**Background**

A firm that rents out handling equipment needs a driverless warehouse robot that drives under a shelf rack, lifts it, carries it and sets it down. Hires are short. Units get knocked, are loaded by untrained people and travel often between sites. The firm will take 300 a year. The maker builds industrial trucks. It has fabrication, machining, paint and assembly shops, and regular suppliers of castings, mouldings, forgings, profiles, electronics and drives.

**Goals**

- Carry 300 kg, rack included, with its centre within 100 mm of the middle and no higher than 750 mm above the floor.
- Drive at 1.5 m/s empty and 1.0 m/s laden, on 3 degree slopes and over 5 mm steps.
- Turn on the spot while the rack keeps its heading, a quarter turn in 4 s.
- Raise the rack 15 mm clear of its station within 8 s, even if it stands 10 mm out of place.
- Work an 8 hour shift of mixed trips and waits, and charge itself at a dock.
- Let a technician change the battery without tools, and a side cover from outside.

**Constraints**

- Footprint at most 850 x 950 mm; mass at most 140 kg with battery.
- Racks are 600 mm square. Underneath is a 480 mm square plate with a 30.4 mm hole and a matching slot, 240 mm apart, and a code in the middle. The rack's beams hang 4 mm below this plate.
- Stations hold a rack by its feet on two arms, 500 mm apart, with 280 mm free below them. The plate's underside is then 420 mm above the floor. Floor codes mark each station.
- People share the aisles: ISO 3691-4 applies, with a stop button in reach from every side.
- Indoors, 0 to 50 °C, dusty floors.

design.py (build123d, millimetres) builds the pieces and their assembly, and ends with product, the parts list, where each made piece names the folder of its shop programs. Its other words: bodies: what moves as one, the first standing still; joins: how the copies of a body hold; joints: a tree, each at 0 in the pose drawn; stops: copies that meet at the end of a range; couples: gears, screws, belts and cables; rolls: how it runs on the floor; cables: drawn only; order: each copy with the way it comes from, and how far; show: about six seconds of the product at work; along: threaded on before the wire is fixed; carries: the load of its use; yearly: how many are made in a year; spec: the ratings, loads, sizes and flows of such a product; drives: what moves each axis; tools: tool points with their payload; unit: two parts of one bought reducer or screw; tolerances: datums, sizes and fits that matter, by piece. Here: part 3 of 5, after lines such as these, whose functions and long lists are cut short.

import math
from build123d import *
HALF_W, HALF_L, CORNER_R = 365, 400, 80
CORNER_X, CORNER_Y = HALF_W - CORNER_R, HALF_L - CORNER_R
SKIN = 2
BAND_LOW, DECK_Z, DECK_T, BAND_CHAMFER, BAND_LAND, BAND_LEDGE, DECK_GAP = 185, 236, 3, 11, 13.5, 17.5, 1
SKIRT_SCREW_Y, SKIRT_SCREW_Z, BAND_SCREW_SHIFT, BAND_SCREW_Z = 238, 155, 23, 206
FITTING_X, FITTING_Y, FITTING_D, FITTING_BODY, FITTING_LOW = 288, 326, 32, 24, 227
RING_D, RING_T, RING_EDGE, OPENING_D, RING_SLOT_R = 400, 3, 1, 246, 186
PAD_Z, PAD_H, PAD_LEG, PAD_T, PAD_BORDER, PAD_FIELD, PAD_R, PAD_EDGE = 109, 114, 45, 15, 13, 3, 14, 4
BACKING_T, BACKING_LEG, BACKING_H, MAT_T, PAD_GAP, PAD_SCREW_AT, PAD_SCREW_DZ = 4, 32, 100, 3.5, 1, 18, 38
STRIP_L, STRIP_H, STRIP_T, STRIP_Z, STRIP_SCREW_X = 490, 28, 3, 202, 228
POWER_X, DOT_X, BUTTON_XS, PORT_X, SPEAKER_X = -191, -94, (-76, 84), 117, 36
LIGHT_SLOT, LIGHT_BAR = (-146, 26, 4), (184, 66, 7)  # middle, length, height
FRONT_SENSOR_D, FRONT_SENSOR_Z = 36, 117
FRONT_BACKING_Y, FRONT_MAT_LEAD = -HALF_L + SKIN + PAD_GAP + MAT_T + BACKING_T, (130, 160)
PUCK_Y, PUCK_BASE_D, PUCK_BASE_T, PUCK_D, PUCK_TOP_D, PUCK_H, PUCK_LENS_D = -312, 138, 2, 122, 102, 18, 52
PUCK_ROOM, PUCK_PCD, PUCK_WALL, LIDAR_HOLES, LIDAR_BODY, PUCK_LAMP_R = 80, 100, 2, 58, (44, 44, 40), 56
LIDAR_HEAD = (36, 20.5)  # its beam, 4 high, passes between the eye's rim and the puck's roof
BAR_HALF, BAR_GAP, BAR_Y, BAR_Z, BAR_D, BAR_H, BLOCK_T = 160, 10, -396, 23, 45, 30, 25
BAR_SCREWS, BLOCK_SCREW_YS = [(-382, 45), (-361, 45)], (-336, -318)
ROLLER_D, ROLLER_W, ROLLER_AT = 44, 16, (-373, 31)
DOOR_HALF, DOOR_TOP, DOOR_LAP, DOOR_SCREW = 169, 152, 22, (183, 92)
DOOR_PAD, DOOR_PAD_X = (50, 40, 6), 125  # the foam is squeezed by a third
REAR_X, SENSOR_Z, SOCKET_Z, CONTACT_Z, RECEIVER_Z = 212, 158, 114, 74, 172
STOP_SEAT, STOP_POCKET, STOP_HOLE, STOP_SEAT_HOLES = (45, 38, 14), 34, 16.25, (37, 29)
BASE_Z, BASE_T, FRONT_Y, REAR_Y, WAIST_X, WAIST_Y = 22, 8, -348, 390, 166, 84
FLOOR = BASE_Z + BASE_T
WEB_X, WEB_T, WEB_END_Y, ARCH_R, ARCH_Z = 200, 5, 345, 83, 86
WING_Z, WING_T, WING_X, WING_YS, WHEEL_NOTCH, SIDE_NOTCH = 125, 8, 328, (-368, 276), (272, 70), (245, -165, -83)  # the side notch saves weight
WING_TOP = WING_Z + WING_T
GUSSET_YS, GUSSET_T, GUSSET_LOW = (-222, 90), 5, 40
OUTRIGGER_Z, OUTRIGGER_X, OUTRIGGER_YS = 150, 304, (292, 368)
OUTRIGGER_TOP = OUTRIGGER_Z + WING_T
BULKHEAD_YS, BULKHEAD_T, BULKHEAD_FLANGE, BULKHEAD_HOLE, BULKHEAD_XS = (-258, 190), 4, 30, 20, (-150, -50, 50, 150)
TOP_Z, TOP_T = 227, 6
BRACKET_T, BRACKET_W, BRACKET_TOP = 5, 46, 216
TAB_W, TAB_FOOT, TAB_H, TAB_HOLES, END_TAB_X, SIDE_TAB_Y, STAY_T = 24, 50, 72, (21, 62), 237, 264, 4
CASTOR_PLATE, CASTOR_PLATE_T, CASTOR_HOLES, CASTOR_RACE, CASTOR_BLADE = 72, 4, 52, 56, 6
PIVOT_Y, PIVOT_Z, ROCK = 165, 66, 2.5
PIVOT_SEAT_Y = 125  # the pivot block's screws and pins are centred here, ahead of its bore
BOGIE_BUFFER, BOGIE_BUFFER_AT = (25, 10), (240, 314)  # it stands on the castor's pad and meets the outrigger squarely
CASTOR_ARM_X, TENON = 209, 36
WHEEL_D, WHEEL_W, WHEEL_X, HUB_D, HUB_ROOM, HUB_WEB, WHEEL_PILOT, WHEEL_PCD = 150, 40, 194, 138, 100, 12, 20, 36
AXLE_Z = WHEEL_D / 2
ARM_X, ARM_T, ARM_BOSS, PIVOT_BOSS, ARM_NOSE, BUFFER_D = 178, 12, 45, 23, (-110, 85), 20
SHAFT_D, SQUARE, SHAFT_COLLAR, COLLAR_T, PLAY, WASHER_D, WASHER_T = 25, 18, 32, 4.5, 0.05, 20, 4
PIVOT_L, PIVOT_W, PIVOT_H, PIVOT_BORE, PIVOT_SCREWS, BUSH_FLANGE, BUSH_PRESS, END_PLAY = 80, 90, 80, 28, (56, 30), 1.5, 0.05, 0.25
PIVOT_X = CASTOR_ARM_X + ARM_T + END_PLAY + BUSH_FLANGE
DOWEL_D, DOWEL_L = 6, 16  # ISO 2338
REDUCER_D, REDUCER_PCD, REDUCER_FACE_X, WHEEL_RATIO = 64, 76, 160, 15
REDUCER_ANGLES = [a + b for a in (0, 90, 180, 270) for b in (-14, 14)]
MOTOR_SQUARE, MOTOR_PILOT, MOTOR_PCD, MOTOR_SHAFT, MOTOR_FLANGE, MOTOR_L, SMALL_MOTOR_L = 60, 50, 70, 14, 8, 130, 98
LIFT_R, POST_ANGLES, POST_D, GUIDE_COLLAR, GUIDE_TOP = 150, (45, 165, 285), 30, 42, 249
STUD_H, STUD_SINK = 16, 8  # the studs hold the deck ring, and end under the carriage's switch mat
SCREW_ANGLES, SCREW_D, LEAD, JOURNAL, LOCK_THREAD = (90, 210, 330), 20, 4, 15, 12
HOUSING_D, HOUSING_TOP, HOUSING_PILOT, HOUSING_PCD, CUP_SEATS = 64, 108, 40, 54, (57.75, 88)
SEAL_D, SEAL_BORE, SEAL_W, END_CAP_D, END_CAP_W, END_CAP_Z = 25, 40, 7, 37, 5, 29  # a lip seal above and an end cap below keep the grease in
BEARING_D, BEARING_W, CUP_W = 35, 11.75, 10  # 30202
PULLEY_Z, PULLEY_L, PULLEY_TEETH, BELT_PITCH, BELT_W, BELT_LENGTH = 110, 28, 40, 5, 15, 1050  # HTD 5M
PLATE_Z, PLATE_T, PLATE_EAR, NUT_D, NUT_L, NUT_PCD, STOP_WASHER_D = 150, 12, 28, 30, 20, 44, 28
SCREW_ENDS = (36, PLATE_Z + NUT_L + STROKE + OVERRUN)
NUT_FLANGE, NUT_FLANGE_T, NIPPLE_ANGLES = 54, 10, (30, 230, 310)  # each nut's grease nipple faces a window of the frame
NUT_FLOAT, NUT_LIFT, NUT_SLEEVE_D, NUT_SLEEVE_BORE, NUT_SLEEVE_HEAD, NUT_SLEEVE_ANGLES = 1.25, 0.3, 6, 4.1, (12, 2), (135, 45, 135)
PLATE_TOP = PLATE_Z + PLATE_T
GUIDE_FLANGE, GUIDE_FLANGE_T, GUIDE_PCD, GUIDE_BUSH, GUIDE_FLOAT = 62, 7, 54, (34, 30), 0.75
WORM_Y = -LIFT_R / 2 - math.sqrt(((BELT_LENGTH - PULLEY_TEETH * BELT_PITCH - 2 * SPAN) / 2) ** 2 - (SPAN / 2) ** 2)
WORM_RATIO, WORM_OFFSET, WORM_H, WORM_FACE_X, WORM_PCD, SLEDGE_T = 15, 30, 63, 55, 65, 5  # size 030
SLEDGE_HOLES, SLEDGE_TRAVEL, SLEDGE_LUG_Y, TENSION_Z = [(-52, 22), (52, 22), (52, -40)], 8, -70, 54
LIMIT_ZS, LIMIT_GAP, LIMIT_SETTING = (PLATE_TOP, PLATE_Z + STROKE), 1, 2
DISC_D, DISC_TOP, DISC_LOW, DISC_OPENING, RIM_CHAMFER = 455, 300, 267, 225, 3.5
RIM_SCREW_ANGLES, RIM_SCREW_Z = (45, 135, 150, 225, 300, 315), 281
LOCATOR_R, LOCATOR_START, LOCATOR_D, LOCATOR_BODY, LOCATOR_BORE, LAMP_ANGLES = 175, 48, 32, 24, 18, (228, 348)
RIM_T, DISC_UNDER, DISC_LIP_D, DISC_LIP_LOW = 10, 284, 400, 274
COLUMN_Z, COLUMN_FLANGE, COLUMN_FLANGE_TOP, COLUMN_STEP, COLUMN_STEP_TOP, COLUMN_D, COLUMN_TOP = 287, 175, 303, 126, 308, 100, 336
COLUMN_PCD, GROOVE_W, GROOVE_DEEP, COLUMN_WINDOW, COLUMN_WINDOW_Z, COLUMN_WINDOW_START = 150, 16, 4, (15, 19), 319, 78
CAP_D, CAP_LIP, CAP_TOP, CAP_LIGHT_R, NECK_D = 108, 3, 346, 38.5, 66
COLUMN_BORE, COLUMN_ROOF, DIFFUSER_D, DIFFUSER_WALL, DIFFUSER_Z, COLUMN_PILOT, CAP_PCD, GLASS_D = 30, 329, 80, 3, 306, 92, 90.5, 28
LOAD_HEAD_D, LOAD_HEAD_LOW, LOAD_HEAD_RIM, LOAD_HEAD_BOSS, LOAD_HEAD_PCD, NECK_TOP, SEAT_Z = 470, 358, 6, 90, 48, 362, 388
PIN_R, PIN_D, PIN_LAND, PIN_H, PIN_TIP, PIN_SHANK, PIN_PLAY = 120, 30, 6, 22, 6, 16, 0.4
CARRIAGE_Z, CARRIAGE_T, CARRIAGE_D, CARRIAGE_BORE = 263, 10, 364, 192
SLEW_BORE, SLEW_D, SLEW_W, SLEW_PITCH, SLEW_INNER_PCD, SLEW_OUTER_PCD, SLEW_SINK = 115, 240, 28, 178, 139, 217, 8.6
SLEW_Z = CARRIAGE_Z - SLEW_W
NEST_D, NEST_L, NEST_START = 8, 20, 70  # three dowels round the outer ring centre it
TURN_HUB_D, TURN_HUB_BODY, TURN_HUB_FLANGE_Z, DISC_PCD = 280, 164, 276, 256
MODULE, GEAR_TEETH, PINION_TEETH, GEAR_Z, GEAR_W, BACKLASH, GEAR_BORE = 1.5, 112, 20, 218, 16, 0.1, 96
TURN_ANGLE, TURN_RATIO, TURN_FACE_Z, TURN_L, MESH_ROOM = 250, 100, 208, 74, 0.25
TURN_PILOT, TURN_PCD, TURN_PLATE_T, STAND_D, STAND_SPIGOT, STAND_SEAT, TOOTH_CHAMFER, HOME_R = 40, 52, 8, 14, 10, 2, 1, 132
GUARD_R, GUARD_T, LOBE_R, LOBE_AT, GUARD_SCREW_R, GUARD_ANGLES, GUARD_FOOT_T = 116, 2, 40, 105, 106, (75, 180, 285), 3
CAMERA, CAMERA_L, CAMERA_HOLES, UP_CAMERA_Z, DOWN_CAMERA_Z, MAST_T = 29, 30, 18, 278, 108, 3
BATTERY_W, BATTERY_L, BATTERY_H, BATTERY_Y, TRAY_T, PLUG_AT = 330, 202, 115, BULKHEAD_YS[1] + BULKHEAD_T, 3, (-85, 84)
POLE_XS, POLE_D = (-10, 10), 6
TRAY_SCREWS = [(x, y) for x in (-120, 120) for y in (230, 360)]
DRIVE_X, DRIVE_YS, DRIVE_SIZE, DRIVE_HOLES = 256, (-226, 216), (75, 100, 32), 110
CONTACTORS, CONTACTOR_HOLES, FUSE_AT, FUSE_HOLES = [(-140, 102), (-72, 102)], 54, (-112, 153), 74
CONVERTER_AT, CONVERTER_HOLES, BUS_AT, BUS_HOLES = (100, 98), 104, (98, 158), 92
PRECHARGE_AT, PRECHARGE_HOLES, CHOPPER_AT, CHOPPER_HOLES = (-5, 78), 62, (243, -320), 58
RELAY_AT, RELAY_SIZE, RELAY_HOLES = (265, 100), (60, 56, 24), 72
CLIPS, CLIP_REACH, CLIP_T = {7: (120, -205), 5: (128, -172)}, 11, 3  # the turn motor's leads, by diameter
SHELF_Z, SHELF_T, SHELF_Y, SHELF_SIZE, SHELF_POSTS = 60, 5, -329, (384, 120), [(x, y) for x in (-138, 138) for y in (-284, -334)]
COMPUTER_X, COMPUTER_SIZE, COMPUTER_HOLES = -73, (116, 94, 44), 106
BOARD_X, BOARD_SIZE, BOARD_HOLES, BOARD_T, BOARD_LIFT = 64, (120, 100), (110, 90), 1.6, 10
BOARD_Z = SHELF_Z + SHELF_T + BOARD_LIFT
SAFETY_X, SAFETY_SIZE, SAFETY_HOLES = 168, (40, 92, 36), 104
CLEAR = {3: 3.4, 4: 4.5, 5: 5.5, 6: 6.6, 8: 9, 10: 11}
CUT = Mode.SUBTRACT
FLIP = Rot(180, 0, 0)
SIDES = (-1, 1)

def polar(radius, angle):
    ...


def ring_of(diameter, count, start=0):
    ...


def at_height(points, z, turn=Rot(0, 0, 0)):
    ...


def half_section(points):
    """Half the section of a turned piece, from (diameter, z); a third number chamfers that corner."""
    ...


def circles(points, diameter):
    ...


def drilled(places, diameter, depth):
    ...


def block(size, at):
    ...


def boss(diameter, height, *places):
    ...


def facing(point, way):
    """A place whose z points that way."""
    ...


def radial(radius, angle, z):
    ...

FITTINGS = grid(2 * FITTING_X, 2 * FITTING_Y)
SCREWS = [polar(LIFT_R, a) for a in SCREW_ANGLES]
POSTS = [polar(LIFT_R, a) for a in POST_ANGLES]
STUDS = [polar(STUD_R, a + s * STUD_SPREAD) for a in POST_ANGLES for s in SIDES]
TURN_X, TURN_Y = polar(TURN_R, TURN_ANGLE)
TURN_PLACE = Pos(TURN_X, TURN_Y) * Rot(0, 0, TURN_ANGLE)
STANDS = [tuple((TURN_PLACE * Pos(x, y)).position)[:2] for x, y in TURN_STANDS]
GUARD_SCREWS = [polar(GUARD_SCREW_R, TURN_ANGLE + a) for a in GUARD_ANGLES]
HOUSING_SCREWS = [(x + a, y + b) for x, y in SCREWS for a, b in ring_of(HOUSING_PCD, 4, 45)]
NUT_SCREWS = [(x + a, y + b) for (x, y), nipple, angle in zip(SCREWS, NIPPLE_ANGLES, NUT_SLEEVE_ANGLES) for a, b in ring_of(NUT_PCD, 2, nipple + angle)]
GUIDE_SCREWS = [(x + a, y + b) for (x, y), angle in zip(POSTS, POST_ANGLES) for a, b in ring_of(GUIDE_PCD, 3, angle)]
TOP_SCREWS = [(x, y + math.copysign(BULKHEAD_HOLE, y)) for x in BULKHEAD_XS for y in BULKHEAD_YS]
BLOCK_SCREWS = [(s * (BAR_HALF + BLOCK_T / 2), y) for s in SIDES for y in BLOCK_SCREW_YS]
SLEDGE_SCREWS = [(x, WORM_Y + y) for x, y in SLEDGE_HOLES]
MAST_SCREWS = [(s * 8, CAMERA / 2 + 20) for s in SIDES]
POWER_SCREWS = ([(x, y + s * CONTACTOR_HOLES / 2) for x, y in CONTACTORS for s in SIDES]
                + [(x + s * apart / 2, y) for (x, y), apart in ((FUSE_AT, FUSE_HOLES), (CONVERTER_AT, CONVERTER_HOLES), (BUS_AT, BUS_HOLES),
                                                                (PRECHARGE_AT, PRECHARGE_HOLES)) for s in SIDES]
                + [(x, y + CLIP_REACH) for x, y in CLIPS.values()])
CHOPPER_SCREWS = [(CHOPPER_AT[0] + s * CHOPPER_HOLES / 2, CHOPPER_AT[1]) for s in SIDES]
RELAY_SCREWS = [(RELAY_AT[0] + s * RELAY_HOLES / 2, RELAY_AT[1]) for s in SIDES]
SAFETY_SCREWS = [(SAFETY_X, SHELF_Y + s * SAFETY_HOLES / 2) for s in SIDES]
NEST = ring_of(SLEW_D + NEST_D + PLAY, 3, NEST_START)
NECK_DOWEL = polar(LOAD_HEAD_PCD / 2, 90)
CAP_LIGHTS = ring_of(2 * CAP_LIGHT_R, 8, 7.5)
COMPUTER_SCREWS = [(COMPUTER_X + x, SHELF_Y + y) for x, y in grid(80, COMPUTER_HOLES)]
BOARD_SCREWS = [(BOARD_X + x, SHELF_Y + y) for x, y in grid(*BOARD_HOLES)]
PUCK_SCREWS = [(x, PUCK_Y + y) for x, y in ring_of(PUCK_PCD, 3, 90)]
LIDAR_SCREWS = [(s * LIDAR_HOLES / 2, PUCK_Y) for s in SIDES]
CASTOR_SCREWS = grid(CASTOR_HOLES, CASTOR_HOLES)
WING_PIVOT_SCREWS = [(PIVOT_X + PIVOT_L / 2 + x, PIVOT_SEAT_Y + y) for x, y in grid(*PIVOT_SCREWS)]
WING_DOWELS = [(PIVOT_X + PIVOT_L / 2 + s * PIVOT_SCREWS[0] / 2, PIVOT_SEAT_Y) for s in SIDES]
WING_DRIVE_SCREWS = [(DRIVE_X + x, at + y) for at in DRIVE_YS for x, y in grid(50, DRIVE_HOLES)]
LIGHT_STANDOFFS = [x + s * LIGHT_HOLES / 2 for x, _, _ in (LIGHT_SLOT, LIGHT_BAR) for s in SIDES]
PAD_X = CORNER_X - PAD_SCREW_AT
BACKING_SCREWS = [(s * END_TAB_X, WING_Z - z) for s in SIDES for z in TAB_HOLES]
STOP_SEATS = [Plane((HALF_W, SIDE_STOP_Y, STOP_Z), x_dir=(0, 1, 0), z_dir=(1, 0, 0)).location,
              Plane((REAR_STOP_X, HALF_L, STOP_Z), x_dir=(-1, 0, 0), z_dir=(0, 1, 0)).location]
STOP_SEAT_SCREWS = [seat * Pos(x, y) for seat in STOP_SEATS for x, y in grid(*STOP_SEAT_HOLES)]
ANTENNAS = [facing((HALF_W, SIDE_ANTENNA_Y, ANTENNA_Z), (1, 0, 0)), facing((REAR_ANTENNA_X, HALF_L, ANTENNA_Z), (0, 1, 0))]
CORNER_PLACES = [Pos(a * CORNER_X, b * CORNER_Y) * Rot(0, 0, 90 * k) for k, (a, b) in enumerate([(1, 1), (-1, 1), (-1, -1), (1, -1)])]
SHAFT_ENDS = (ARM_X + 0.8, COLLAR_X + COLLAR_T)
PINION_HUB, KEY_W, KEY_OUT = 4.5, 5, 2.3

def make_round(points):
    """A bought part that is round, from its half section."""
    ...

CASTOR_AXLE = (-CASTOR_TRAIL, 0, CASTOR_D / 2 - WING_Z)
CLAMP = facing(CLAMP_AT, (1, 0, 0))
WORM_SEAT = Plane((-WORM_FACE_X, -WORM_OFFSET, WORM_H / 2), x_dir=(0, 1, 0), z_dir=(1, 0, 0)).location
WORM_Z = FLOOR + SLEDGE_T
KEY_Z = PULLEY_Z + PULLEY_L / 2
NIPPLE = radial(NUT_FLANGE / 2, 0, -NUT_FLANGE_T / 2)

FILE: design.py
def make_lidar():
    with BuildPart() as lidar:
        block(LIDAR_BODY, (0, 0, -LIDAR_BODY[2]))
        with BuildSketch():
            SlotOverall(LIDAR_HOLES + 10, 10)
            circles([(s * LIDAR_HOLES / 2, 0) for s in SIDES], 3)
        extrude(amount=-6)
        revolve(half_section([(0, 0), (LIDAR_HEAD[0], 0), (*LIDAR_HEAD, 1), (0, LIDAR_HEAD[1])]), Axis.Z)
    return lidar.part


def make_proximity_switch(reach):
    return make_round([(0, -18), (8, -18, 0.5), (8, reach, 0.5), (0, reach)])


def make_cased_unit(size, foot, holes, studs=(), fins=0):
    """A case on a 3 mm foot with screw holes, and its plugs or terminals (x, y, width, length, height)."""
    with BuildPart() as unit:
        with BuildSketch():
            RectangleRounded(*foot, 3)
            circles(holes, CLEAR[4])
        extrude(amount=3)
        with BuildSketch():
            RectangleRounded(*size[:2], 3.5)
        extrude(amount=size[2])
        if fins:
            with Locations((0, 0, size[2])):
                with GridLocations(size[0] / (fins + 1), 0, fins, 1):
                    Box(4, size[1], 12, mode=CUT)
        for x, y, *plug in studs:
            block(plug, (x, y, size[2]))
    return unit.part


def ears(apart):
    return [(s * apart / 2, 0) for s in SIDES]


def make_contactor():
    with BuildPart() as contactor:
        with BuildSketch():
            SlotOverall(CONTACTOR_HOLES + 12, 12, rotation=90)
            circles([(y, x) for x, y in ears(CONTACTOR_HOLES)], CLEAR[4])
        extrude(amount=3)
        revolve(half_section([(0, 0), (40, 0), (40, 44, 2), (0, 44)]), Axis.Z)
        boss(8, 8, (-10, 0, 44), (10, 0, 44))
    return contactor.part


def make_battery():
    with BuildPart() as battery:
        Box(BATTERY_W, BATTERY_L, BATTERY_H, align=(Align.CENTER, Align.MIN, Align.MIN))
        fillet(battery.edges().filter_by(Axis.Y), 6)
        with BuildSketch(Plane.XZ):
            with Locations((PLUG_AT[0], PLUG_AT[1] - FLOOR - TRAY_T)):
                RectangleRounded(41, 21, 3)
        extrude(amount=-15, mode=CUT)
        with BuildSketch(Plane.XZ):  # the plug's panel is set back, clear of the socket's screws
            with Locations((PLUG_AT[0], PLUG_AT[1] - FLOOR - TRAY_T)):
                RectangleRounded(70, 30, 4)
        extrude(amount=-2, mode=CUT)
        chamfer(battery.faces().filter_by(Plane.XZ).group_by(Axis.Y)[1][0].inner_wires()[0].edges(), 2)  # it leads the socket's nose in
        drilled([facing((PLUG_AT[0] + x, 0, PLUG_AT[1] - FLOOR - TRAY_T), (0, -1, 0)) for x in POLE_XS], POLE_D, 27)
        with BuildSketch(Plane.XZ.offset(-BATTERY_L)):  # the hand hold
            with Locations((0, 82)):
                RectangleRounded(110, 32, 12)
        extrude(amount=30, mode=CUT)
        with BuildSketch(Plane.XZ.offset(5 - BATTERY_L)):  # the fingers hook down behind its lip
            with Locations((0, 70)):
                RectangleRounded(110, 56, 12)
        extrude(amount=25, mode=CUT)
    return battery.part


def make_battery_socket():
    with BuildPart() as socket:
        with BuildSketch():
            RectangleRounded(68, 24, 4)
            circles(ears(56), CLEAR[4])
        extrude(amount=4)
        with BuildSketch(Plane.XY.offset(-18)):
            RectangleRounded(40, 20, 3)
        extrude(amount=32)
        chamfer(socket.faces().sort_by(Axis.Z)[0].edges(), 2)
        drilled([Pos(x, 0, 14) for x in POLE_XS], POLE_D, 32)
    return socket.part


def make_indicator_lamp(foot=3.8):
    return make_round([(0, 0), (foot, 0), (foot, 1), (3, 1), (3, 5.1, 1), (0, 5.1)])


def make_speaker():
    with BuildPart() as speaker:
        with BuildSketch():
            RectangleRounded(42, 24, 6)
        extrude(amount=8)
    return speaker.part


TAPER_ROLLER_BEARING_BORE = 15  # bore
TAPER_ROLLER_BEARING_OD = 35  # outside diameter
TAPER_ROLLER_BEARING_T = 11.75  # width in all, back to back
TAPER_ROLLER_BEARING_B = 11  # width of the inner ring
TAPER_ROLLER_BEARING_CW = 10  # width of the outer ring
TAPER_ROLLER_BEARING_RI = 0.6  # inner ring: corner radius at the back, smallest
TAPER_ROLLER_BEARING_RO = 0.6  # outer ring: corner radius at the back, smallest
TAPER_ROLLER_BEARING_ROLLER = 4.7  # roller diameter, middle
TAPER_ROLLER_BEARING_N = 14  # rollers
TAPER_ROLLER_BEARING_ANGLE = 13.134  # outer raceway from the axis
TAPER_ROLLER_BEARING_LEAN = 11.067  # roller axis from the shaft's axis
TAPER_ROLLER_BEARING_APEX = -57.987  # height where the cones meet
TAPER_ROLLER_BEARING_S = 65.118  # from there to the roller's middle


def make_taper_roller_bearing_outer_ring():
    slope = math.tan(math.radians(TAPER_ROLLER_BEARING_ANGLE))
    with BuildPart() as ring:
        Cylinder(TAPER_ROLLER_BEARING_OD / 2, TAPER_ROLLER_BEARING_CW, align=(Align.CENTER, Align.CENTER, Align.MIN))
        fillet(ring.edges().filter_by(GeomType.CIRCLE).sort_by(Axis.Z)[0], TAPER_ROLLER_BEARING_RO)
        Cone(0.04 - TAPER_ROLLER_BEARING_APEX * slope, 0.04 + (TAPER_ROLLER_BEARING_CW - TAPER_ROLLER_BEARING_APEX) * slope, TAPER_ROLLER_BEARING_CW,
             align=(Align.CENTER, Align.CENTER, Align.MIN), mode=Mode.SUBTRACT)
    return ring.part


def make_taper_roller_bearing_inner_ring():
    half = math.radians(TAPER_ROLLER_BEARING_ANGLE - TAPER_ROLLER_BEARING_LEAN)  # the roller's own taper
    slope = math.tan(math.radians(TAPER_ROLLER_BEARING_LEAN) - half)
    long = 0.68 * TAPER_ROLLER_BEARING_B
    low, high = TAPER_ROLLER_BEARING_T - 0.87 * TAPER_ROLLER_BEARING_B, TAPER_ROLLER_BEARING_T - 0.19 * TAPER_ROLLER_BEARING_B  # the raceway lies between two ribs
    r_low, r_high = (low - TAPER_ROLLER_BEARING_APEX) * slope + 0.05, (high - TAPER_ROLLER_BEARING_APEX) * slope + 0.05
    cage = (TAPER_ROLLER_BEARING_BORE + TAPER_ROLLER_BEARING_OD) / 4 + 0.2 * TAPER_ROLLER_BEARING_ROLLER
    flare = 0.41 * TAPER_ROLLER_BEARING_B * math.tan(math.radians(TAPER_ROLLER_BEARING_LEAN))
    with BuildPart() as ring:
        with Locations((0, 0, (low + high) / 2)):
            Cone(cage - flare, cage + flare, 0.82 * TAPER_ROLLER_BEARING_B)
            Cone(cage - flare - 0.12 * TAPER_ROLLER_BEARING_ROLLER, cage + flare - 0.12 * TAPER_ROLLER_BEARING_ROLLER, 0.82 * TAPER_ROLLER_BEARING_B,
                 mode=Mode.SUBTRACT)
        with Locations(*[Rot(0, 0, 360 * k / TAPER_ROLLER_BEARING_N) * Pos(0, 0, TAPER_ROLLER_BEARING_APEX) * Rot(0, TAPER_ROLLER_BEARING_LEAN, 0) * Pos(0, 0, TAPER_ROLLER_BEARING_S) for k in range(TAPER_ROLLER_BEARING_N)]):
            Cone((TAPER_ROLLER_BEARING_S - long / 2) * math.tan(half), (TAPER_ROLLER_BEARING_S + long / 2) * math.tan(half), long)
        with BuildSketch(Plane.XZ):
            Polygon((TAPER_ROLLER_BEARING_BORE / 2, TAPER_ROLLER_BEARING_T - TAPER_ROLLER_BEARING_B),
                    (r_low + 0.12 * TAPER_ROLLER_BEARING_ROLLER, TAPER_ROLLER_BEARING_T - TAPER_ROLLER_BEARING_B),
                    (r_low + 0.12 * TAPER_ROLLER_BEARING_ROLLER, low), (r_low, low), (r_high, high),
                    (r_high + 0.35 * TAPER_ROLLER_BEARING_ROLLER, high), (r_high + 0.35 * TAPER_ROLLER_BEARING_ROLLER, TAPER_ROLLER_BEARING_T),
                    (TAPER_ROLLER_BEARING_BORE / 2, TAPER_ROLLER_BEARING_T), align=None)
        revolve(axis=Axis.Z)
        fillet(ring.edges().filter_by(GeomType.CIRCLE).group_by(Axis.Z)[-1].sort_by(SortBy.RADIUS)[0], TAPER_ROLLER_BEARING_RI)
    return ring.part


GREASE_NIPPLE_D = 6  # thread, major diameter
GREASE_NIPPLE_DEEP = 5.5  # length of the thread
GREASE_NIPPLE_AF = 7  # hexagon, across flats
GREASE_NIPPLE_BODY = 3  # height of the hexagon
GREASE_NIPPLE_ANGLE = 0  # the head's lean from the thread's axis
GREASE_NIPPLE_Z = 3  # height at which the head's axis leaves the thread's
GREASE_NIPPLE_OUT = 0  # along the head's axis to its foot
GREASE_NIPPLE_HEAD = 6.5  # diameter of the head's bead, which the coupler grips


def make_grease_nipple_nipple():
    lean = math.radians(GREASE_NIPPLE_ANGLE)
    along = (math.sin(lean), 0, math.cos(lean))
    with BuildPart() as nipple:
        Cylinder(GREASE_NIPPLE_D / 2, GREASE_NIPPLE_DEEP, align=(Align.CENTER, Align.CENTER, Align.MAX))
        chamfer(nipple.edges().group_by(Axis.Z)[0], 0.6)
        with BuildSketch():
            RegularPolygon(GREASE_NIPPLE_AF / 2, 6, major_radius=False, rotation=30)  # a flat faces +x
        extrude(amount=GREASE_NIPPLE_BODY)
        with BuildSketch(Plane(origin=(0, 0, GREASE_NIPPLE_Z), x_dir=(along[2], 0, -along[0]), z_dir=(0, -1, 0))):  # half the head
            f = GREASE_NIPPLE_OUT
            Polygon((0, 0), (3, 0), (3, f), (2.45, f + 1.4), (2.45, f + 2.8), (GREASE_NIPPLE_HEAD / 2, f + 3.8), (GREASE_NIPPLE_HEAD / 2, f + 4.9), (1.6, f + 7.5), (0, f + 7.5), align=None)
        revolve(axis=Axis((0, 0, GREASE_NIPPLE_Z), along))
        with Locations(Plane(origin=(0, 0, GREASE_NIPPLE_Z), x_dir=(along[2], 0, -along[0]), z_dir=along).offset(GREASE_NIPPLE_OUT + 7.5)):
            Cylinder(1, 1, mode=Mode.SUBTRACT)
            with Locations((0, 0, -0.9)):
                Sphere(0.9)  # the ball that closes it
        with Locations((0, 0, -GREASE_NIPPLE_DEEP)):
            Cylinder(1.25, GREASE_NIPPLE_DEEP + GREASE_NIPPLE_Z, align=(Align.CENTER, Align.CENTER, Align.MIN), mode=Mode.SUBTRACT)
    return nipple.part


EMERGENCY_STOP_D = 16  # threaded body in the hole
EMERGENCY_STOP_COLLAR = 20  # collar diameter
EMERGENCY_STOP_COLLAR_H = 5  # collar height
EMERGENCY_STOP_HEAD = 30  # mushroom head diameter
EMERGENCY_STOP_HEAD_H = 14  # head height
EMERGENCY_STOP_RISE = 27  # head's top above the panel, without a key
EMERGENCY_STOP_TRAVEL = 4  # travel to the latch
EMERGENCY_STOP_KEY_D = 0  # lock barrel in the head, 0 for twist release
EMERGENCY_STOP_PANEL = 2  # panel thickness that it is drawn for
EMERGENCY_STOP_MAX_PANEL = 3.5  # thickest panel
EMERGENCY_STOP_NUT = 20  # fixing ring diameter
EMERGENCY_STOP_NUT_H = 4  # fixing ring height
EMERGENCY_STOP_DEEP = 28  # depth behind the panel's front, without solder tabs
EMERGENCY_STOP_BLOCK_W = 8.8  # width of one contact block
EMERGENCY_STOP_BLOCK_L = 17.8  # length of the contact blocks
EMERGENCY_STOP_BLOCKS = 2  # contact blocks side by side
EMERGENCY_STOP_SCREW = 0  # head of a terminal screw, turned from behind (0: solder tabs)
EMERGENCY_STOP_TERM_W = 2.8  # solder tab's width (0: screw terminals)
EMERGENCY_STOP_TERM_T = 0.5  # solder tab's thickness
EMERGENCY_STOP_TERM_L = 6  # solder tab's length


def make_emergency_stop_body():
    with BuildPart() as body:
        Cylinder(EMERGENCY_STOP_COLLAR / 2, EMERGENCY_STOP_COLLAR_H, align=(Align.CENTER, Align.CENTER, Align.MIN))
        fillet(body.edges().group_by(Axis.Z)[-1], 1.2)
        Cylinder(EMERGENCY_STOP_D / 2, EMERGENCY_STOP_MAX_PANEL + EMERGENCY_STOP_NUT_H + 2, rotation=(180, 0, 0), align=(Align.CENTER, Align.CENTER, Align.MIN))
        with Locations((0, 0, EMERGENCY_STOP_COLLAR_H)):
            Cylinder(0.41 * EMERGENCY_STOP_D + 0.15, 2 * EMERGENCY_STOP_TRAVEL + 2, mode=Mode.SUBTRACT)  # the head's stem slides here
    return body.part


def make_emergency_stop_head():
    with BuildPart() as head:
        with Locations((0, 0, EMERGENCY_STOP_RISE - EMERGENCY_STOP_HEAD_H / 2)):
            Cylinder(EMERGENCY_STOP_HEAD / 2, EMERGENCY_STOP_HEAD_H)
        fillet(head.edges().group_by(Axis.Z)[-1], 0.5 * EMERGENCY_STOP_HEAD_H)
        fillet(head.edges().group_by(Axis.Z)[0], 1.5)
        with Locations((0, 0, EMERGENCY_STOP_COLLAR_H - 0.8)):
            Cylinder(0.41 * EMERGENCY_STOP_D, EMERGENCY_STOP_RISE - EMERGENCY_STOP_COLLAR_H - 2, align=(Align.CENTER, Align.CENTER, Align.MIN))
        if EMERGENCY_STOP_KEY_D:
            with Locations((0, 0, EMERGENCY_STOP_RISE - 1)):
                Cylinder(EMERGENCY_STOP_KEY_D / 2, 5, align=(Align.CENTER, Align.CENTER, Align.MIN))
            with Locations((0, 0, EMERGENCY_STOP_RISE + 4)):
                Box(2, 0.55 * EMERGENCY_STOP_KEY_D, 6, mode=Mode.SUBTRACT)  # keyway
        else:
            with BuildSketch(Plane.XY.offset(EMERGENCY_STOP_RISE)):  # arrows that show the way to turn
                for a in (0, 120, 240):
                    SlotArc(CenterArc((0, 0), 0.19 * EMERGENCY_STOP_HEAD, a, 60), 0.035 * EMERGENCY_STOP_HEAD)
                    with Locations(Location((0.19 * EMERGENCY_STOP_HEAD * math.cos(math.radians(a)), 0.19 * EMERGENCY_STOP_HEAD * math.sin(math.radians(a)), 0),
                                            (0, 0, a + 30))):
                        RegularPolygon(0.07 * EMERGENCY_STOP_HEAD, 3)
            extrude(amount=-0.7, mode=Mode.SUBTRACT)
    return head.part


def make_emergency_stop_nut():
    with BuildPart() as nut:
        with Locations((0, 0, -EMERGENCY_STOP_PANEL - EMERGENCY_STOP_NUT_H / 2)):
            Cylinder(EMERGENCY_STOP_NUT / 2, EMERGENCY_STOP_NUT_H)
            with PolarLocations(EMERGENCY_STOP_NUT / 2, 12):
                Cylinder(0.05 * EMERGENCY_STOP_NUT, EMERGENCY_STOP_NUT_H, mode=Mode.SUBTRACT)
            Cylinder(EMERGENCY_STOP_D / 2, EMERGENCY_STOP_NUT_H, mode=Mode.SUBTRACT)
    return nut.part


def make_emergency_stop_contacts():
    top = -EMERGENCY_STOP_MAX_PANEL - EMERGENCY_STOP_NUT_H - 2
    with BuildPart() as contacts:
        with Locations((0, 0, top - 3)):
            Box(EMERGENCY_STOP_COLLAR, EMERGENCY_STOP_COLLAR, 6)  # coupling on the body's end
        fillet(contacts.edges().filter_by(Axis.Z), 2)
        with Locations((0, 0, (top - 6 - EMERGENCY_STOP_DEEP) / 2)):
            with GridLocations(EMERGENCY_STOP_BLOCK_W, 0, EMERGENCY_STOP_BLOCKS, 1):
                Box(EMERGENCY_STOP_BLOCK_W - 0.3, EMERGENCY_STOP_BLOCK_L, EMERGENCY_STOP_DEEP + top - 6)
        if EMERGENCY_STOP_SCREW:
            with GridLocations(EMERGENCY_STOP_BLOCK_W, EMERGENCY_STOP_BLOCK_L, EMERGENCY_STOP_BLOCKS, 2):
                with Locations((0, 0, 8 - EMERGENCY_STOP_DEEP)):
                    Box(4.5, 12, 4.5, mode=Mode.SUBTRACT)  # the wire goes in at the block's end
            with GridLocations(EMERGENCY_STOP_BLOCK_W, EMERGENCY_STOP_BLOCK_L - 10, EMERGENCY_STOP_BLOCKS, 2):
                with Locations((0, 0, -EMERGENCY_STOP_DEEP)):
                    Cylinder(EMERGENCY_STOP_SCREW / 2 + 0.5, 6, mode=Mode.SUBTRACT)
                with Locations((0, 0, 2.2 - EMERGENCY_STOP_DEEP)):
                    Cylinder(EMERGENCY_STOP_SCREW / 2, 2.4)  # terminal screw, sunk
                with Locations((0, 0, 1 - EMERGENCY_STOP_DEEP)):
                    Box(EMERGENCY_STOP_SCREW, 1, 1.6, mode=Mode.SUBTRACT)
        else:
            with Locations((0, 0, -EMERGENCY_STOP_DEEP - EMERGENCY_STOP_TERM_L / 2)):
                with GridLocations(EMERGENCY_STOP_BLOCK_W, EMERGENCY_STOP_BLOCK_L - 1.6 * EMERGENCY_STOP_TERM_W, EMERGENCY_STOP_BLOCKS, 2):
                    Box(EMERGENCY_STOP_TERM_W, EMERGENCY_STOP_TERM_T, EMERGENCY_STOP_TERM_L)
    return contacts.part


# ======== Where each copy stands, and on which body

def on(body, *places):
    return [(body, place) for place in places]


def sided(body, places):
    """Copies on the left and on the right: places(s) gives those of one side."""
    return [(body.format(side), place) for s, side in zip(SIDES, ("left", "right")) for place in places(s)]


def outward(s, x, y, z):
    return Plane((s * x, y, z), x_dir=(0, 1, 0), z_dir=(s, 0, 0)).location


def inward(s, x, y, z):
    return outward(s, x, y, z) * FLIP


def upright(s, x, thick, y=0, z=0):
    """A plate drawn in (y, z), with its inner face at x on that side."""
    return Plane((x if s > 0 else -x - thick, y, z), x_dir=(0, 1, 0), z_dir=(1, 0, 0)).location


def front(x, z, y=-HALF_L - STRIP_T):
    return Plane((x, y, z), x_dir=(1, 0, 0), z_dir=(0, -1, 0)).location


def rear(x, z, y=HALF_L):
    return Plane((x, y, z), x_dir=(-1, 0, 0), z_dir=(0, 1, 0)).location


def behind(place, depth):
    return place * Pos(0, 0, -depth) * FLIP


def half_turn(s):
    return Rot(0, 0, 90 - 90 * s)


def flat(s, z, x=0, y=0):
    """A plate as thick as the wing, drawn for the right side and turned over for the left."""
    return Pos(x, y, z) if s > 0 else Pos(-x, y, z + WING_T) * Rot(0, 180, 0)


def motor_screws(motor):
    return [motor * Pos(x, y, -MOTOR_FLANGE) * FLIP for x, y in ring_of(MOTOR_PCD, 4, 45)]


def screw_units(place):
    """One copy on each of the three lead screws."""
    return [(f"lead screw {k + 1}", Pos(x, y) * place) for k, (x, y) in enumerate(SCREWS)]


def pulley_units(place):
    return screw_units(place) + on("lift pulley", Pos(0, WORM_Y) * place)


CASTORS = [(f"{end} {side} castor", Pos(s * CORNER_X, e * CORNER_Y, WING_Z) * Rot(0, 0, 90)) for s, side in zip(SIDES, ("left", "right"))
           for e, end in zip(SIDES, ("front", "rear"))]
CASTOR_HUB = Pos(CASTOR_AXLE) * Rot(90, 0, 0)
CASTOR_CARRIERS = ["frame", "left rocker", "frame", "right rocker"]
DRIVE_MOTOR = lambda s: outward(s, REDUCER_FACE_X, 0, AXLE_Z)
WORM = Pos(0, WORM_Y, WORM_Z)
LIFT_MOTOR = WORM * WORM_SEAT
TURN_MOTOR = TURN_PLACE * Pos(0, 0, TURN_FACE_Z - TURN_L) * Rot(0, 0, 90)
PINION_TURN = TURN_ANGLE + 180 - 180 / PINION_TEETH - (-TURN_ANGLE % (360 / GEAR_TEETH)) * GEAR_TEETH / PINION_TEETH
PINION = Pos(TURN_X, TURN_Y) * Rot(0, 0, PINION_TURN)
UP_CAMERA, DOWN_CAMERA = Pos(0, 0, UP_CAMERA_Z), Pos(0, 0, DOWN_CAMERA_Z) * Rot(0, 180, 0)
CAMERA_SCREWS = [facing((s * CAMERA_HOLES / 2, CAMERA / 2 + MAST_T, CAMERA_L / 2), (0, 1, 0)) for s in SIDES]
STOPS = [seat * Pos(0, 0, EMERGENCY_STOP_PANEL - SKIN - STOP_SEAT[2]) for seat in STOP_SEATS]
FRONT_SENSOR = front(0, FRONT_SENSOR_Z, -HALF_L)
SENSORS = [rear(s * REAR_X, SENSOR_Z) for s in SIDES]
RECEIVERS = [front(PORT_X, STRIP_Z), rear(0, RECEIVER_Z)]
RELAY = inward(-1, WEB_X, *RELAY_AT)
NUTS = [Pos(x, y, PLATE_Z) * Rot(0, 0, angle) for (x, y), angle in zip(SCREWS, NIPPLE_ANGLES)]
PUCK = Pos(0, PUCK_Y, DECK_Z + PUCK_BASE_T)
FRONT_POSTS, REAR_POSTS = [[(s * FITTING_X, e * FITTING_Y) for s in SIDES] for e in SIDES]
SOCKETS = [rear(s * REAR_X, SOCKET_Z) for s in SIDES]
CONTACTS = [rear(s * REAR_X, CONTACT_Z) for s in SIDES]
BUTTONS = [front(x, STRIP_Z) for x in BUTTON_XS]
LIMITS = [front(0, z, BULKHEAD_YS[1] + BULKHEAD_T) for z in LIMIT_ZS]
HOME = Pos(*polar(HOME_R, TURN_ANGLE), CARRIAGE_Z)
BUMPERS = [corner * Pos(0, 0, PAD_Z) for corner in CORNER_PLACES]
STANDOFF_L, STAY_X, HANGING = 8, HALF_W - SKIN - STAY_T, Rot(0, 180, 0)

LAYOUT = {
    "Base plate": on("frame", Pos(0, 0, BASE_Z)),
    "Side web": sided("frame", lambda s: [upright(s, WEB_X, WEB_T)]),
    "Bulkhead": on("frame", *[Pos(0, y, TOP_Z) * half_turn(s) for s, y in zip(SIDES, BULKHEAD_YS)]),
    "Wing": sided("frame", lambda s: [flat(s, WING_Z)]),
    "Outrigger": sided("frame", lambda s: [flat(s, OUTRIGGER_Z)]),
    "Gusset": sided("frame", lambda s: [half_turn(s) * front(WEB_X + WEB_T, WING_Z, s * y + GUSSET_T / 2) for y in GUSSET_YS]),
    "Cover bracket": sided("frame", lambda s: [half_turn(s) * Pos(HALF_W - SKIN, e * SKIRT_SCREW_Y - BAND_SCREW_SHIFT / 2, WING_TOP) for e in SIDES]),
    "Skirt tab": sided("frame", lambda s: [Pos(s * END_TAB_X, y, z) * half_turn(e) * HANGING
                                           for e, y, z in ((-1, FRONT_BACKING_Y, WING_Z), (1, HALF_L - SKIN, OUTRIGGER_TOP + BRACKET_T))]
                       + [Pos(s * STAY_X, e * SIDE_TAB_Y, WING_Z) * Rot(0, 0, -90 * s) * HANGING for e in SIDES])
    + sided("frame", lambda s: [Pos(s * DOOR_SCREW[0], HALF_L - SKIN, FLOOR)]),
    "Post stud": on("frame", *at_height(FRONT_POSTS, WING_Z + 20), *at_height(REAR_POSTS, OUTRIGGER_Z + 20)),
    "Deck post": on("frame", *at_height(FRONT_POSTS, WING_TOP)),
    "Rear deck post": on("frame", *at_height(REAR_POSTS, OUTRIGGER_TOP)),

    "Castor plate": [(body, place) for body, (_, place) in zip(CASTOR_CARRIERS, CASTORS)],
    "Castor fork": CASTORS,
    "Castor wheel": [(f"{name} wheel", place * CASTOR_HUB) for name, place in CASTORS],
    "Castor screw, thread lock": [(body, place * Pos(x, y, -CASTOR_PLATE_T) * FLIP) for body, (_, place) in zip(CASTOR_CARRIERS, CASTORS)
                                  for x, y in CASTOR_SCREWS],
    "Under-bar": on("frame", Pos(0, BAR_Y, BAR_Z)),
    "Left end block": on("frame", upright(1, -BAR_HALF, 0)),
    "Right end block": on("frame", upright(1, BAR_HALF, 0)),
    "Bar screw": sided("frame", lambda s: [outward(s, BAR_HALF + BLOCK_T - 6, y, z) for y, z in BAR_SCREWS]),
    "Block screw": on("frame", *at_height(BLOCK_SCREWS, BAR_Z + BAR_H - 4)),
    "Threshold roller": sided("{} roller", lambda s: [outward(s, BAR_HALF + BLOCK_T + 0.2, *ROLLER_AT)]),
    "Roller screw": sided("frame", lambda s: [outward(s, BAR_HALF + BLOCK_T + ROLLER_W, *ROLLER_AT)]),

    "Pivot block": sided("frame", lambda s: [upright(s, PIVOT_X, PIVOT_L, PIVOT_Y, PIVOT_Z)]),
    "Pivot bush": sided("frame", lambda s: [inward(s, PIVOT_X, PIVOT_Y, PIVOT_Z), outward(s, PIVOT_X + PIVOT_L, PIVOT_Y, PIVOT_Z)]),
    "Pivot screw": sided("frame", lambda s: [Pos(s * x, y, WING_TOP) for x, y in WING_PIVOT_SCREWS]),
    "Dowel": sided("frame", lambda s: [Pos(s * WING_DOWELS[::s][0][0], PIVOT_SEAT_Y, WING_TOP - DOWEL_L)]) + on("turntable", Pos(*NECK_DOWEL, NECK_TOP - DOWEL_L / 2)),
    "Diamond pin": sided("frame", lambda s: [Pos(s * WING_DOWELS[::s][1][0], PIVOT_SEAT_Y, WING_TOP - DOWEL_L)]),
    "Rocker arm": sided("{} rocker", lambda s: [upright(s, ARM_X, ARM_T, PIVOT_Y, PIVOT_Z)]),
    "Castor arm": sided("{} rocker", lambda s: [upright(s, CASTOR_ARM_X, ARM_T, PIVOT_Y, PIVOT_Z)]),
    "Castor pad": sided("{} rocker", lambda s: [flat(s, WING_Z, CORNER_X, CORNER_Y)]),
    "Pivot shaft": sided("{} rocker", lambda s: [outward(s, SHAFT_ENDS[0], PIVOT_Y, PIVOT_Z)]),
    "Pivot spacer": sided("{} rocker", lambda s: [outward(s, ARM_X + ARM_T, PIVOT_Y, PIVOT_Z)]),
    "End washer": on("pinion", PINION * Pos(0, 0, GEAR_Z + GEAR_W - WASHER_T)),
    "Rocker buffer": sided("{} rocker", lambda s: [outward(s, ARM_X + ARM_T, *ARM_NOSE)]),
    "Bogie buffer": sided("{} rocker", lambda s: [Pos(s * BOGIE_BUFFER_AT[0], BOGIE_BUFFER_AT[1], WING_TOP)]),
    "Wheel reducer": sided("{} rocker", lambda s: [DRIVE_MOTOR(s)]),
    "Wheel reducer input": sided("{} rotor", lambda s: [DRIVE_MOTOR(s)]),
    "Wheel reducer output": sided("{} wheel", lambda s: [DRIVE_MOTOR(s)]),
    "Reducer screw": sided("{} rocker", lambda s: [outward(s, ARM_X - 5, 0, AXLE_Z) * Pos(*polar(REDUCER_PCD / 2, a)) * FLIP for a in REDUCER_ANGLES]),
    "Servo motor": sided("{} rocker", lambda s: [DRIVE_MOTOR(s)]) + on("frame", LIFT_MOTOR),
    "Servo rotor": sided("{} rotor", lambda s: [DRIVE_MOTOR(s)]) + on("lift rotor", LIFT_MOTOR),
    "Clamp screw": sided("{} rotor", lambda s: [DRIVE_MOTOR(s) * CLAMP]) + on("lift rotor", LIFT_MOTOR * CLAMP) + on("turn rotor", TURN_MOTOR * CLAMP),
    "Motor screw": sided("{} rocker", lambda s: motor_screws(DRIVE_MOTOR(s))) + on("frame", *motor_screws(LIFT_MOTOR)) + on("lift", *motor_screws(TURN_MOTOR)),
    "Wheel hub": sided("{} wheel", lambda s: [outward(s, WHEEL_X, 0, AXLE_Z)]),
    "Tyre": sided("{} wheel", lambda s: [outward(s, WHEEL_X, 0, AXLE_Z)]),
    "Wheel screw": sided("{} wheel", lambda s: [outward(s, WHEEL_X + WHEEL_W - 6.5, 0, AXLE_Z) * Pos(x, y) for x, y in ring_of(WHEEL_PCD, 6)]),

    "Screw housing": on("frame", *at_height(SCREWS, FLOOR)),
    "Housing screw": on("frame", *at_height(HOUSING_SCREWS, BASE_Z, FLIP)),
    "Taper bearing cup": on("frame", *at_height(SCREWS, CUP_SEATS[0], FLIP), *at_height(SCREWS, CUP_SEATS[1])),
    "Taper bearing cone": screw_units(Pos(0, 0, CUP_SEATS[0]) * FLIP) + screw_units(Pos(0, 0, CUP_SEATS[1])),
    "Shaft seal": on("frame", *at_height(SCREWS, HOUSING_TOP, FLIP)),
    "End cap": on("frame", *at_height(SCREWS, END_CAP_Z)),
    "Lead screw": screw_units(Pos(0, 0, 0)),
    "Bearing lock nut": screw_units(Pos(0, 0, CUP_SEATS[0] - BEARING_W) * FLIP),
    "Pulley spacer": screw_units(Pos(0, 0, CUP_SEATS[1] + BEARING_W)),
    "Pulley": pulley_units(Pos(0, 0, PULLEY_Z)),
    "Pulley key": pulley_units(Pos(JOURNAL / 2 - 3, 0, KEY_Z)),
    "Pulley set screw": pulley_units(facing((0, JOURNAL / 2 + 10, PULLEY_Z + 4), (0, 1, 0))),
    "Lift belt": on("frame", Pos(0, 0, PULLEY_Z + 10.5)),
    "Motor sledge": on("frame", Pos(0, WORM_Y, FLOOR)),
    "Worm reducer": on("frame", WORM),
    "Worm shaft": on("lift rotor", LIFT_MOTOR),
    "Worm output": on("lift pulley", WORM),
    "Worm screw": on("frame", *[Pos(x, WORM_Y + y, FLOOR) * FLIP for x, y in ring_of(WORM_PCD, 4, 45)]),
    "Sledge screw, thread lock": on("frame", *at_height(SLEDGE_SCREWS, BASE_Z, FLIP)),
    "Tension screw": on("frame", front(0, TENSION_Z, BULKHEAD_YS[0] - BULKHEAD_T)),
    "Lead nut": on("lift", *NUTS),
    "Grease nipple": on("lift", *[nut * NIPPLE for nut in NUTS]),
    "Stop washer": screw_units(Pos(0, 0, SCREW_ENDS[1])) + sided("{} rocker", lambda s: [inward(s, ARM_X, PIVOT_Y, PIVOT_Z)]),
    "Gear guard": on("lift", Pos(0, 0, PLATE_TOP) * Rot(0, 0, TURN_ANGLE)),
    "Guard screw, nylon patch": on("lift", *at_height(GUARD_SCREWS, PLATE_TOP + GUARD_FOOT_T)),
    "Lift plate": on("lift", Pos(0, 0, PLATE_Z)),
    "Nut sleeve": on("lift", *at_height(NUT_SCREWS, PLATE_Z)),
    "Nut screw, thread lock": on("lift", *at_height(NUT_SCREWS, PLATE_TOP + NUT_LIFT + NUT_SLEEVE_HEAD[1])),
    "Lift post": on("lift", *at_height(POSTS, PLATE_TOP)),
    "Post screw, thread lock": on("lift", *at_height(POSTS, PLATE_Z, FLIP), *at_height(POSTS, CARRIAGE_Z + CARRIAGE_T)),
    "Top plate": on("frame", Pos(0, 0, TOP_Z)),
    "Top plate screw": on("frame", *at_height(TOP_SCREWS, TOP_Z + TOP_T)),
    "Guide housing": on("frame", *[Pos(x, y, TOP_Z) * Rot(0, 0, a) for (x, y), a in zip(POSTS, POST_ANGLES)]),
    "Guide bush": on("frame", *at_height(POSTS, GUIDE_TOP - GUIDE_BUSH[1])),
    "Guide screw, thread lock": on("frame", *at_height(GUIDE_SCREWS, TOP_Z + TOP_T)),
    "Ring stud": on("frame", *at_height(STUDS, DECK_Z + RING_T)),
    "Stud screw": on("frame", *at_height(STUDS, DECK_Z + RING_T + STUD_H - STUD_SINK)),
    "Lift limit switch": on("frame", *LIMITS),

    "Turn reducer": on("lift", TURN_MOTOR),
    "Turn reducer input": on("turn rotor", TURN_MOTOR),
    "Turn reducer output": on("pinion", PINION * Pos(0, 0, TURN_FACE_Z - TURN_L)),
    "Turn motor": on("lift", TURN_MOTOR),
    "Turn rotor": on("turn rotor", TURN_MOTOR),
    "Turn drive plate": on("lift", TURN_PLACE * Pos(0, 0, TURN_FACE_Z)),
    "Turn plate screw": on("lift", *[TURN_PLACE * Pos(x, y, TURN_FACE_Z + TURN_PLATE_T) for x, y in ring_of(TURN_PCD, 4, 45)]),
    "Turn drive stand": on("lift", *at_height(STANDS, PLATE_TOP)),
    "Stand screw": on("lift", *at_height(STANDS, TURN_FACE_Z + TURN_PLATE_T)),
    "Pinion": on("pinion", PINION * Pos(0, 0, GEAR_Z)),
    "Pinion key": on("pinion", PINION * Pos(MOTOR_SHAFT / 2 - 3, 0, GEAR_Z - PINION_HUB)),
    "Carriage": on("lift", Pos(0, 0, CARRIAGE_Z)),
    "Carriage switch mat": on("lift", Pos(0, 0, CARRIAGE_Z)),
    "Nest dowel": on("lift", *at_height(NEST, CARRIAGE_Z + CARRIAGE_T - NEST_L)),
    "Slewing outer ring": on("lift", Pos(0, 0, SLEW_Z)),
    "Slewing inner ring": on("turntable", Pos(0, 0, SLEW_Z)),
    "Slewing ring screw": on("lift", *at_height(ring_of(SLEW_OUTER_PCD, 12), SLEW_Z + SLEW_SINK, FLIP)),
    "Ring gear": on("turntable", Pos(0, 0, GEAR_Z)),
    "Gear screw": on("turntable", *at_height(ring_of(SLEW_INNER_PCD, 6, 30), GEAR_Z + 9, FLIP)),
    "Home switch": on("lift", HOME),
    "Home magnet": on("turntable", Pos(*polar(HOME_R, TURN_ANGLE), TURN_HUB_FLANGE_Z)),
    "Disc LED ring": on("lift", Pos(0, 0, CARRIAGE_Z + CARRIAGE_T)),
    "Turntable hub": on("turntable", Pos(0, 0, CARRIAGE_Z)),
    "Hub screw": on("turntable", *at_height(ring_of(SLEW_INNER_PCD, 6), COLUMN_Z - 12)),
    "Disc": on("turntable", Pos(0, 0, DISC_UNDER)),
    "Disc screw": on("turntable", *at_height(ring_of(DISC_PCD, 8), TURN_HUB_FLANGE_Z, FLIP)),
    "Disc rim": on("turntable", Pos(0, 0, DISC_LOW)),
    "Rim screw": on("turntable", *[radial(DISC_D / 2, a, RIM_SCREW_Z) for a in RIM_SCREW_ANGLES]),
    "Locating bush": on("turntable", *at_height(ring_of(2 * LOCATOR_R, 6, LOCATOR_START), DISC_TOP - 2)),
    "Disc light pipe": on("turntable", *at_height([polar(LOCATOR_R, a) for a in LAMP_ANGLES], DISC_UNDER)),
    "Column": on("turntable", Pos(0, 0, COLUMN_Z)),
    "Column screw": on("turntable", *at_height(ring_of(COLUMN_PCD, 4, 45), COLUMN_FLANGE_TOP - GROOVE_DEEP)),
    "Diffuser": on("turntable", Pos(0, 0, DIFFUSER_Z)),
    "Column cap": on("turntable", Pos(0, 0, COLUMN_TOP)),
    "Cap screw, thread lock": on("turntable", *at_height(ring_of(CAP_PCD, 4, 30), COLUMN_TOP + 2.5)),
    "Cap light pipe": on("turntable", *at_height(CAP_LIGHTS, CAP_TOP - 3)),
    "Load head": on("turntable", Pos(0, 0, LOAD_HEAD_LOW)),
    "Load head screw, thread lock": on("turntable", *at_height(ring_of(LOAD_HEAD_PCD, 6), SEAT_Z - 9)),
    "Docking pin": on("turntable", *at_height(ring_of(2 * PIN_R, 2), SEAT_Z)),
    "Camera window": on("turntable", Pos(0, 0, SEAT_Z - 3)),

    "Camera mast": on("lift", Pos(0, 0, PLATE_TOP)),
    "Floor camera bracket": on("frame", Pos(0, 0, FLOOR)),
    "Code camera": on("frame", DOWN_CAMERA) + on("lift", UP_CAMERA),
    "Camera screw": on("frame", *[DOWN_CAMERA * p for p in CAMERA_SCREWS]) + on("lift", *[UP_CAMERA * p for p in CAMERA_SCREWS]),
    "Mast screw, thread lock": on("frame", *at_height(MAST_SCREWS, FLOOR + MAST_T)) + on("lift", *at_height(MAST_SCREWS, PLATE_TOP + MAST_T)),
    "Camera ring light": on("lift", UP_CAMERA * Pos(0, 0, CAMERA_L)),
    "Contactor": on("frame", *at_height(CONTACTORS, FLOOR)),
    "Main fuse": on("frame", Pos(*FUSE_AT, FLOOR)),
    "Converter": on("frame", Pos(*CONVERTER_AT, FLOOR)),
    "Distribution block": on("frame", Pos(*BUS_AT, FLOOR)),
    "Precharge relay": on("frame", Pos(*PRECHARGE_AT, FLOOR)),
    "Power lead clip": on("frame", Pos(*CLIPS[7], FLOOR)),
    "Encoder lead clip": on("frame", Pos(*CLIPS[5], FLOOR)),
    "Charge relay": on("frame", RELAY),
    "Brake chopper": on("frame", Pos(*CHOPPER_AT, WING_TOP)),
    "Power part screw, thread lock": on("frame", *at_height(POWER_SCREWS, FLOOR + 3), *at_height(CHOPPER_SCREWS, WING_TOP + 3),
                                        *[inward(-1, WEB_X - 3, y, z) for y, z in RELAY_SCREWS]),
    "Servo drive": sided("frame", lambda s: [Pos(s * DRIVE_X, y, WING_TOP) for y in DRIVE_YS]),
    "Drive screw, thread lock": sided("frame", lambda s: [Pos(s * x, y, WING_TOP + 3) for x, y in WING_DRIVE_SCREWS]),
    "Battery socket": on("frame", front(*PLUG_AT, BULKHEAD_YS[1])),
    "Battery contact": on("frame", *[front(PLUG_AT[0] + x, PLUG_AT[1], BULKHEAD_YS[1]) for x in POLE_XS]),
    "Socket screw": on("frame", *[front(PLUG_AT[0] + x, PLUG_AT[1], BULKHEAD_YS[1] - 4) for x, _ in ears(56)]),
    "Battery tray": on("frame", Pos(0, 0, FLOOR)),
    "Tray screw": on("frame", *at_height(TRAY_SCREWS, FLOOR + TRAY_T)),
    "Battery": on("frame", Pos(0, BATTERY_Y, FLOOR + TRAY_T)),
    "Plate standoff": on("frame", *at_height(SHELF_POSTS, FLOOR)),
    "Electronics plate": on("frame", Pos(0, 0, SHELF_Z)),
    "Plate screw, thread lock": on("frame", *at_height(SHELF_POSTS, SHELF_Z + SHELF_T)),
    "Navigation computer": on("frame", Pos(COMPUTER_X, SHELF_Y, SHELF_Z + SHELF_T)),
    "Safety controller": on("frame", Pos(SAFETY_X, SHELF_Y, SHELF_Z + SHELF_T)),
    "Computer screw, thread lock": on("frame", *at_height(COMPUTER_SCREWS + SAFETY_SCREWS, SHELF_Z + SHELF_T + 3)),
    "Board standoff": on("frame", *at_height(BOARD_SCREWS, SHELF_Z + SHELF_T)),
    "Controller board": on("frame", Pos(BOARD_X, SHELF_Y, BOARD_Z)),
    "Board screw": on("frame", *at_height(BOARD_SCREWS, BOARD_Z + BOARD_T),
                      *[behind(front(x, STRIP_Z, -HALF_L), STANDOFF_L + BOARD_T) for x in LIGHT_STANDOFFS]),

    "Front backing": on("frame", front(0, 0, FRONT_BACKING_Y)),
    "Backing screw, thread lock": on("frame", *[front(x, z, FRONT_BACKING_Y - BACKING_T) for x, z in BACKING_SCREWS]),
    "Front switch mat": on("frame", front(0, 0, FRONT_BACKING_Y - BACKING_T)),
    "Front skirt": on("frame", half_turn(-1)),
    "Front sensor": on("frame", FRONT_SENSOR),
    "Panel nut M30": on("frame", behind(FRONT_SENSOR, SKIN)),
    "Rear skirt": on("frame", half_turn(1)),
    "Side skirt": sided("frame", lambda s: [half_turn(s) * outward(1, HALF_W, 0, 0)]),
    "Cover screw, thread lock": sided("frame", lambda s: [outward(s, HALF_W, e * SKIRT_SCREW_Y - s * shift, z)
                                                          for shift, z in ((0, SKIRT_SCREW_Z), (BAND_SCREW_SHIFT, BAND_SCREW_Z)) for e in SIDES]),
    "Bumper backing": on("frame", *BUMPERS),
    "Bumper switch mat": on("frame", *BUMPERS),
    "Bumper pad": on("frame", *BUMPERS),
    "Bumper screw, thread lock": on("frame", *[facing((s * PAD_X, e * (HALF_L - SKIN), PAD_Z + v * PAD_SCREW_DZ), (0, -e, 0)) for e in (1, -1) for s in SIDES
                                               for v in SIDES]),
    "Right-hand skirt stay": on("frame", *[half_turn(e) * outward(1, STAY_X, 0, 0) for e in (1, -1)]),
    "Left-hand skirt stay": on("frame", *[half_turn(-e) * outward(1, STAY_X, 0, 0) for e in (1, -1)]),
    "Stay screw, thread lock": on("frame", *[inward(s, STAY_X, e * (CORNER_Y - PAD_SCREW_AT), PAD_Z + v * PAD_SCREW_DZ) for e in (1, -1) for s in SIDES
                                             for v in SIDES]),
    "Tab screw, thread lock": sided("frame", lambda s: [outward(s, STAY_X + STAY_T, e * SIDE_TAB_Y, WING_Z - z) for e in SIDES for z in TAB_HOLES]),
    "Stop button seat": on("frame", *[seat * Pos(0, 0, -SKIN) for seat in STOP_SEATS]),
    "Seat screw, thread lock": on("frame", *STOP_SEAT_SCREWS),
    "Stop button": on("frame", *STOPS),
    "Stop button head": on("frame", *STOPS),
    "Stop button nut": on("frame", *STOPS),
    "Stop button contacts": on("frame", *STOPS),
    "Charge socket": on("frame", SOCKETS[0]),
    "Service socket": on("frame", SOCKETS[1]),
    "Charging contact": on("frame", *CONTACTS),
    "Charging pad": on("frame", *CONTACTS),
    "Antenna": on("frame", *ANTENNAS),
    "Panel nut M16": on("frame", *[behind(p, SKIN) for p in SOCKETS + CONTACTS + ANTENNAS], behind(front(POWER_X, STRIP_Z), STRIP_T + SKIN),
                        *[behind(p, SKIN) for p in SENSORS]),
    "Obstacle sensor": on("frame", *SENSORS),
    "Battery door": on("frame", rear(0, 0)),
    "Door pad": on("frame", *[rear(s * DOOR_PAD_X, DOOR_SCREW[1], HALF_L - DOOR_PAD[2]) for s in SIDES]),
    "Door screw": on("frame", *[rear(s * DOOR_SCREW[0], DOOR_SCREW[1], HALF_L + SKIN) for s in SIDES]),
    "Upper band": on("frame", Pos(0, 0, 0)),
    "Control strip": on("frame", front(0, STRIP_Z, -HALF_L)),
    "Strip nut": on("frame", *[behind(front(s * STRIP_SCREW_X, STRIP_Z, -HALF_L), SKIN) for s in SIDES]),
    "Strip screw": on("frame", *[front(s * STRIP_SCREW_X, STRIP_Z) for s in SIDES]),
    "Light bar": on("frame", front(LIGHT_BAR[0], STRIP_Z, -HALF_L)),
    "Light slot": on("frame", front(LIGHT_SLOT[0], STRIP_Z, -HALF_L)),
    "Light standoff": on("frame", *[front(x, STRIP_Z, -HALF_L) * FLIP for x in LIGHT_STANDOFFS]),
    "Light board": on("frame", *[front(x, STRIP_Z, STANDOFF_L + BOARD_T - HALF_L) for x, _, _ in (LIGHT_SLOT, LIGHT_BAR)]),
    "Power button": on("frame", front(POWER_X, STRIP_Z)),
    "Panel button": on("frame", *BUTTONS),
    "Panel nut M12": on("frame", *[behind(p, STRIP_T + SKIN) for p in BUTTONS]),
    "Dock receiver": on("frame", *RECEIVERS),
    "Panel nut M8": on("frame", *[p * Pos(0, 0, BULKHEAD_T) for p in LIMITS], behind(RECEIVERS[0], STRIP_T + SKIN), *[p * FLIP for p in LIMITS])
    + on("lift", HOME * FLIP) + on("frame", behind(RECEIVERS[1], SKIN)),
    "Status LED": on("frame", front(DOT_X, STRIP_Z, 1 - HALF_L)),
    "Speaker": on("frame", behind(front(SPEAKER_X, STRIP_Z, -HALF_L), SKIN)),
    "Deck": on("frame", Pos(0, 0, DECK_Z - DECK_T)),
    "Deck ring": on("frame", Pos(0, 0, DECK_Z)),

    "Deck fitting": on("frame", *at_height(FITTINGS, FITTING_LOW)),
    "Deck screw": on("frame", *at_height(FITTINGS, FITTING_LOW + 3)),
    "Lidar": on("frame", Pos(0, PUCK_Y, DECK_Z - DECK_T)),
    "Lidar screw": on("frame", *at_height(LIDAR_SCREWS, DECK_Z)),
    "Puck base": on("frame", Pos(0, PUCK_Y, DECK_Z)),
    "Puck nut": on("frame", *at_height(PUCK_SCREWS, DECK_Z + PUCK_BASE_T)),
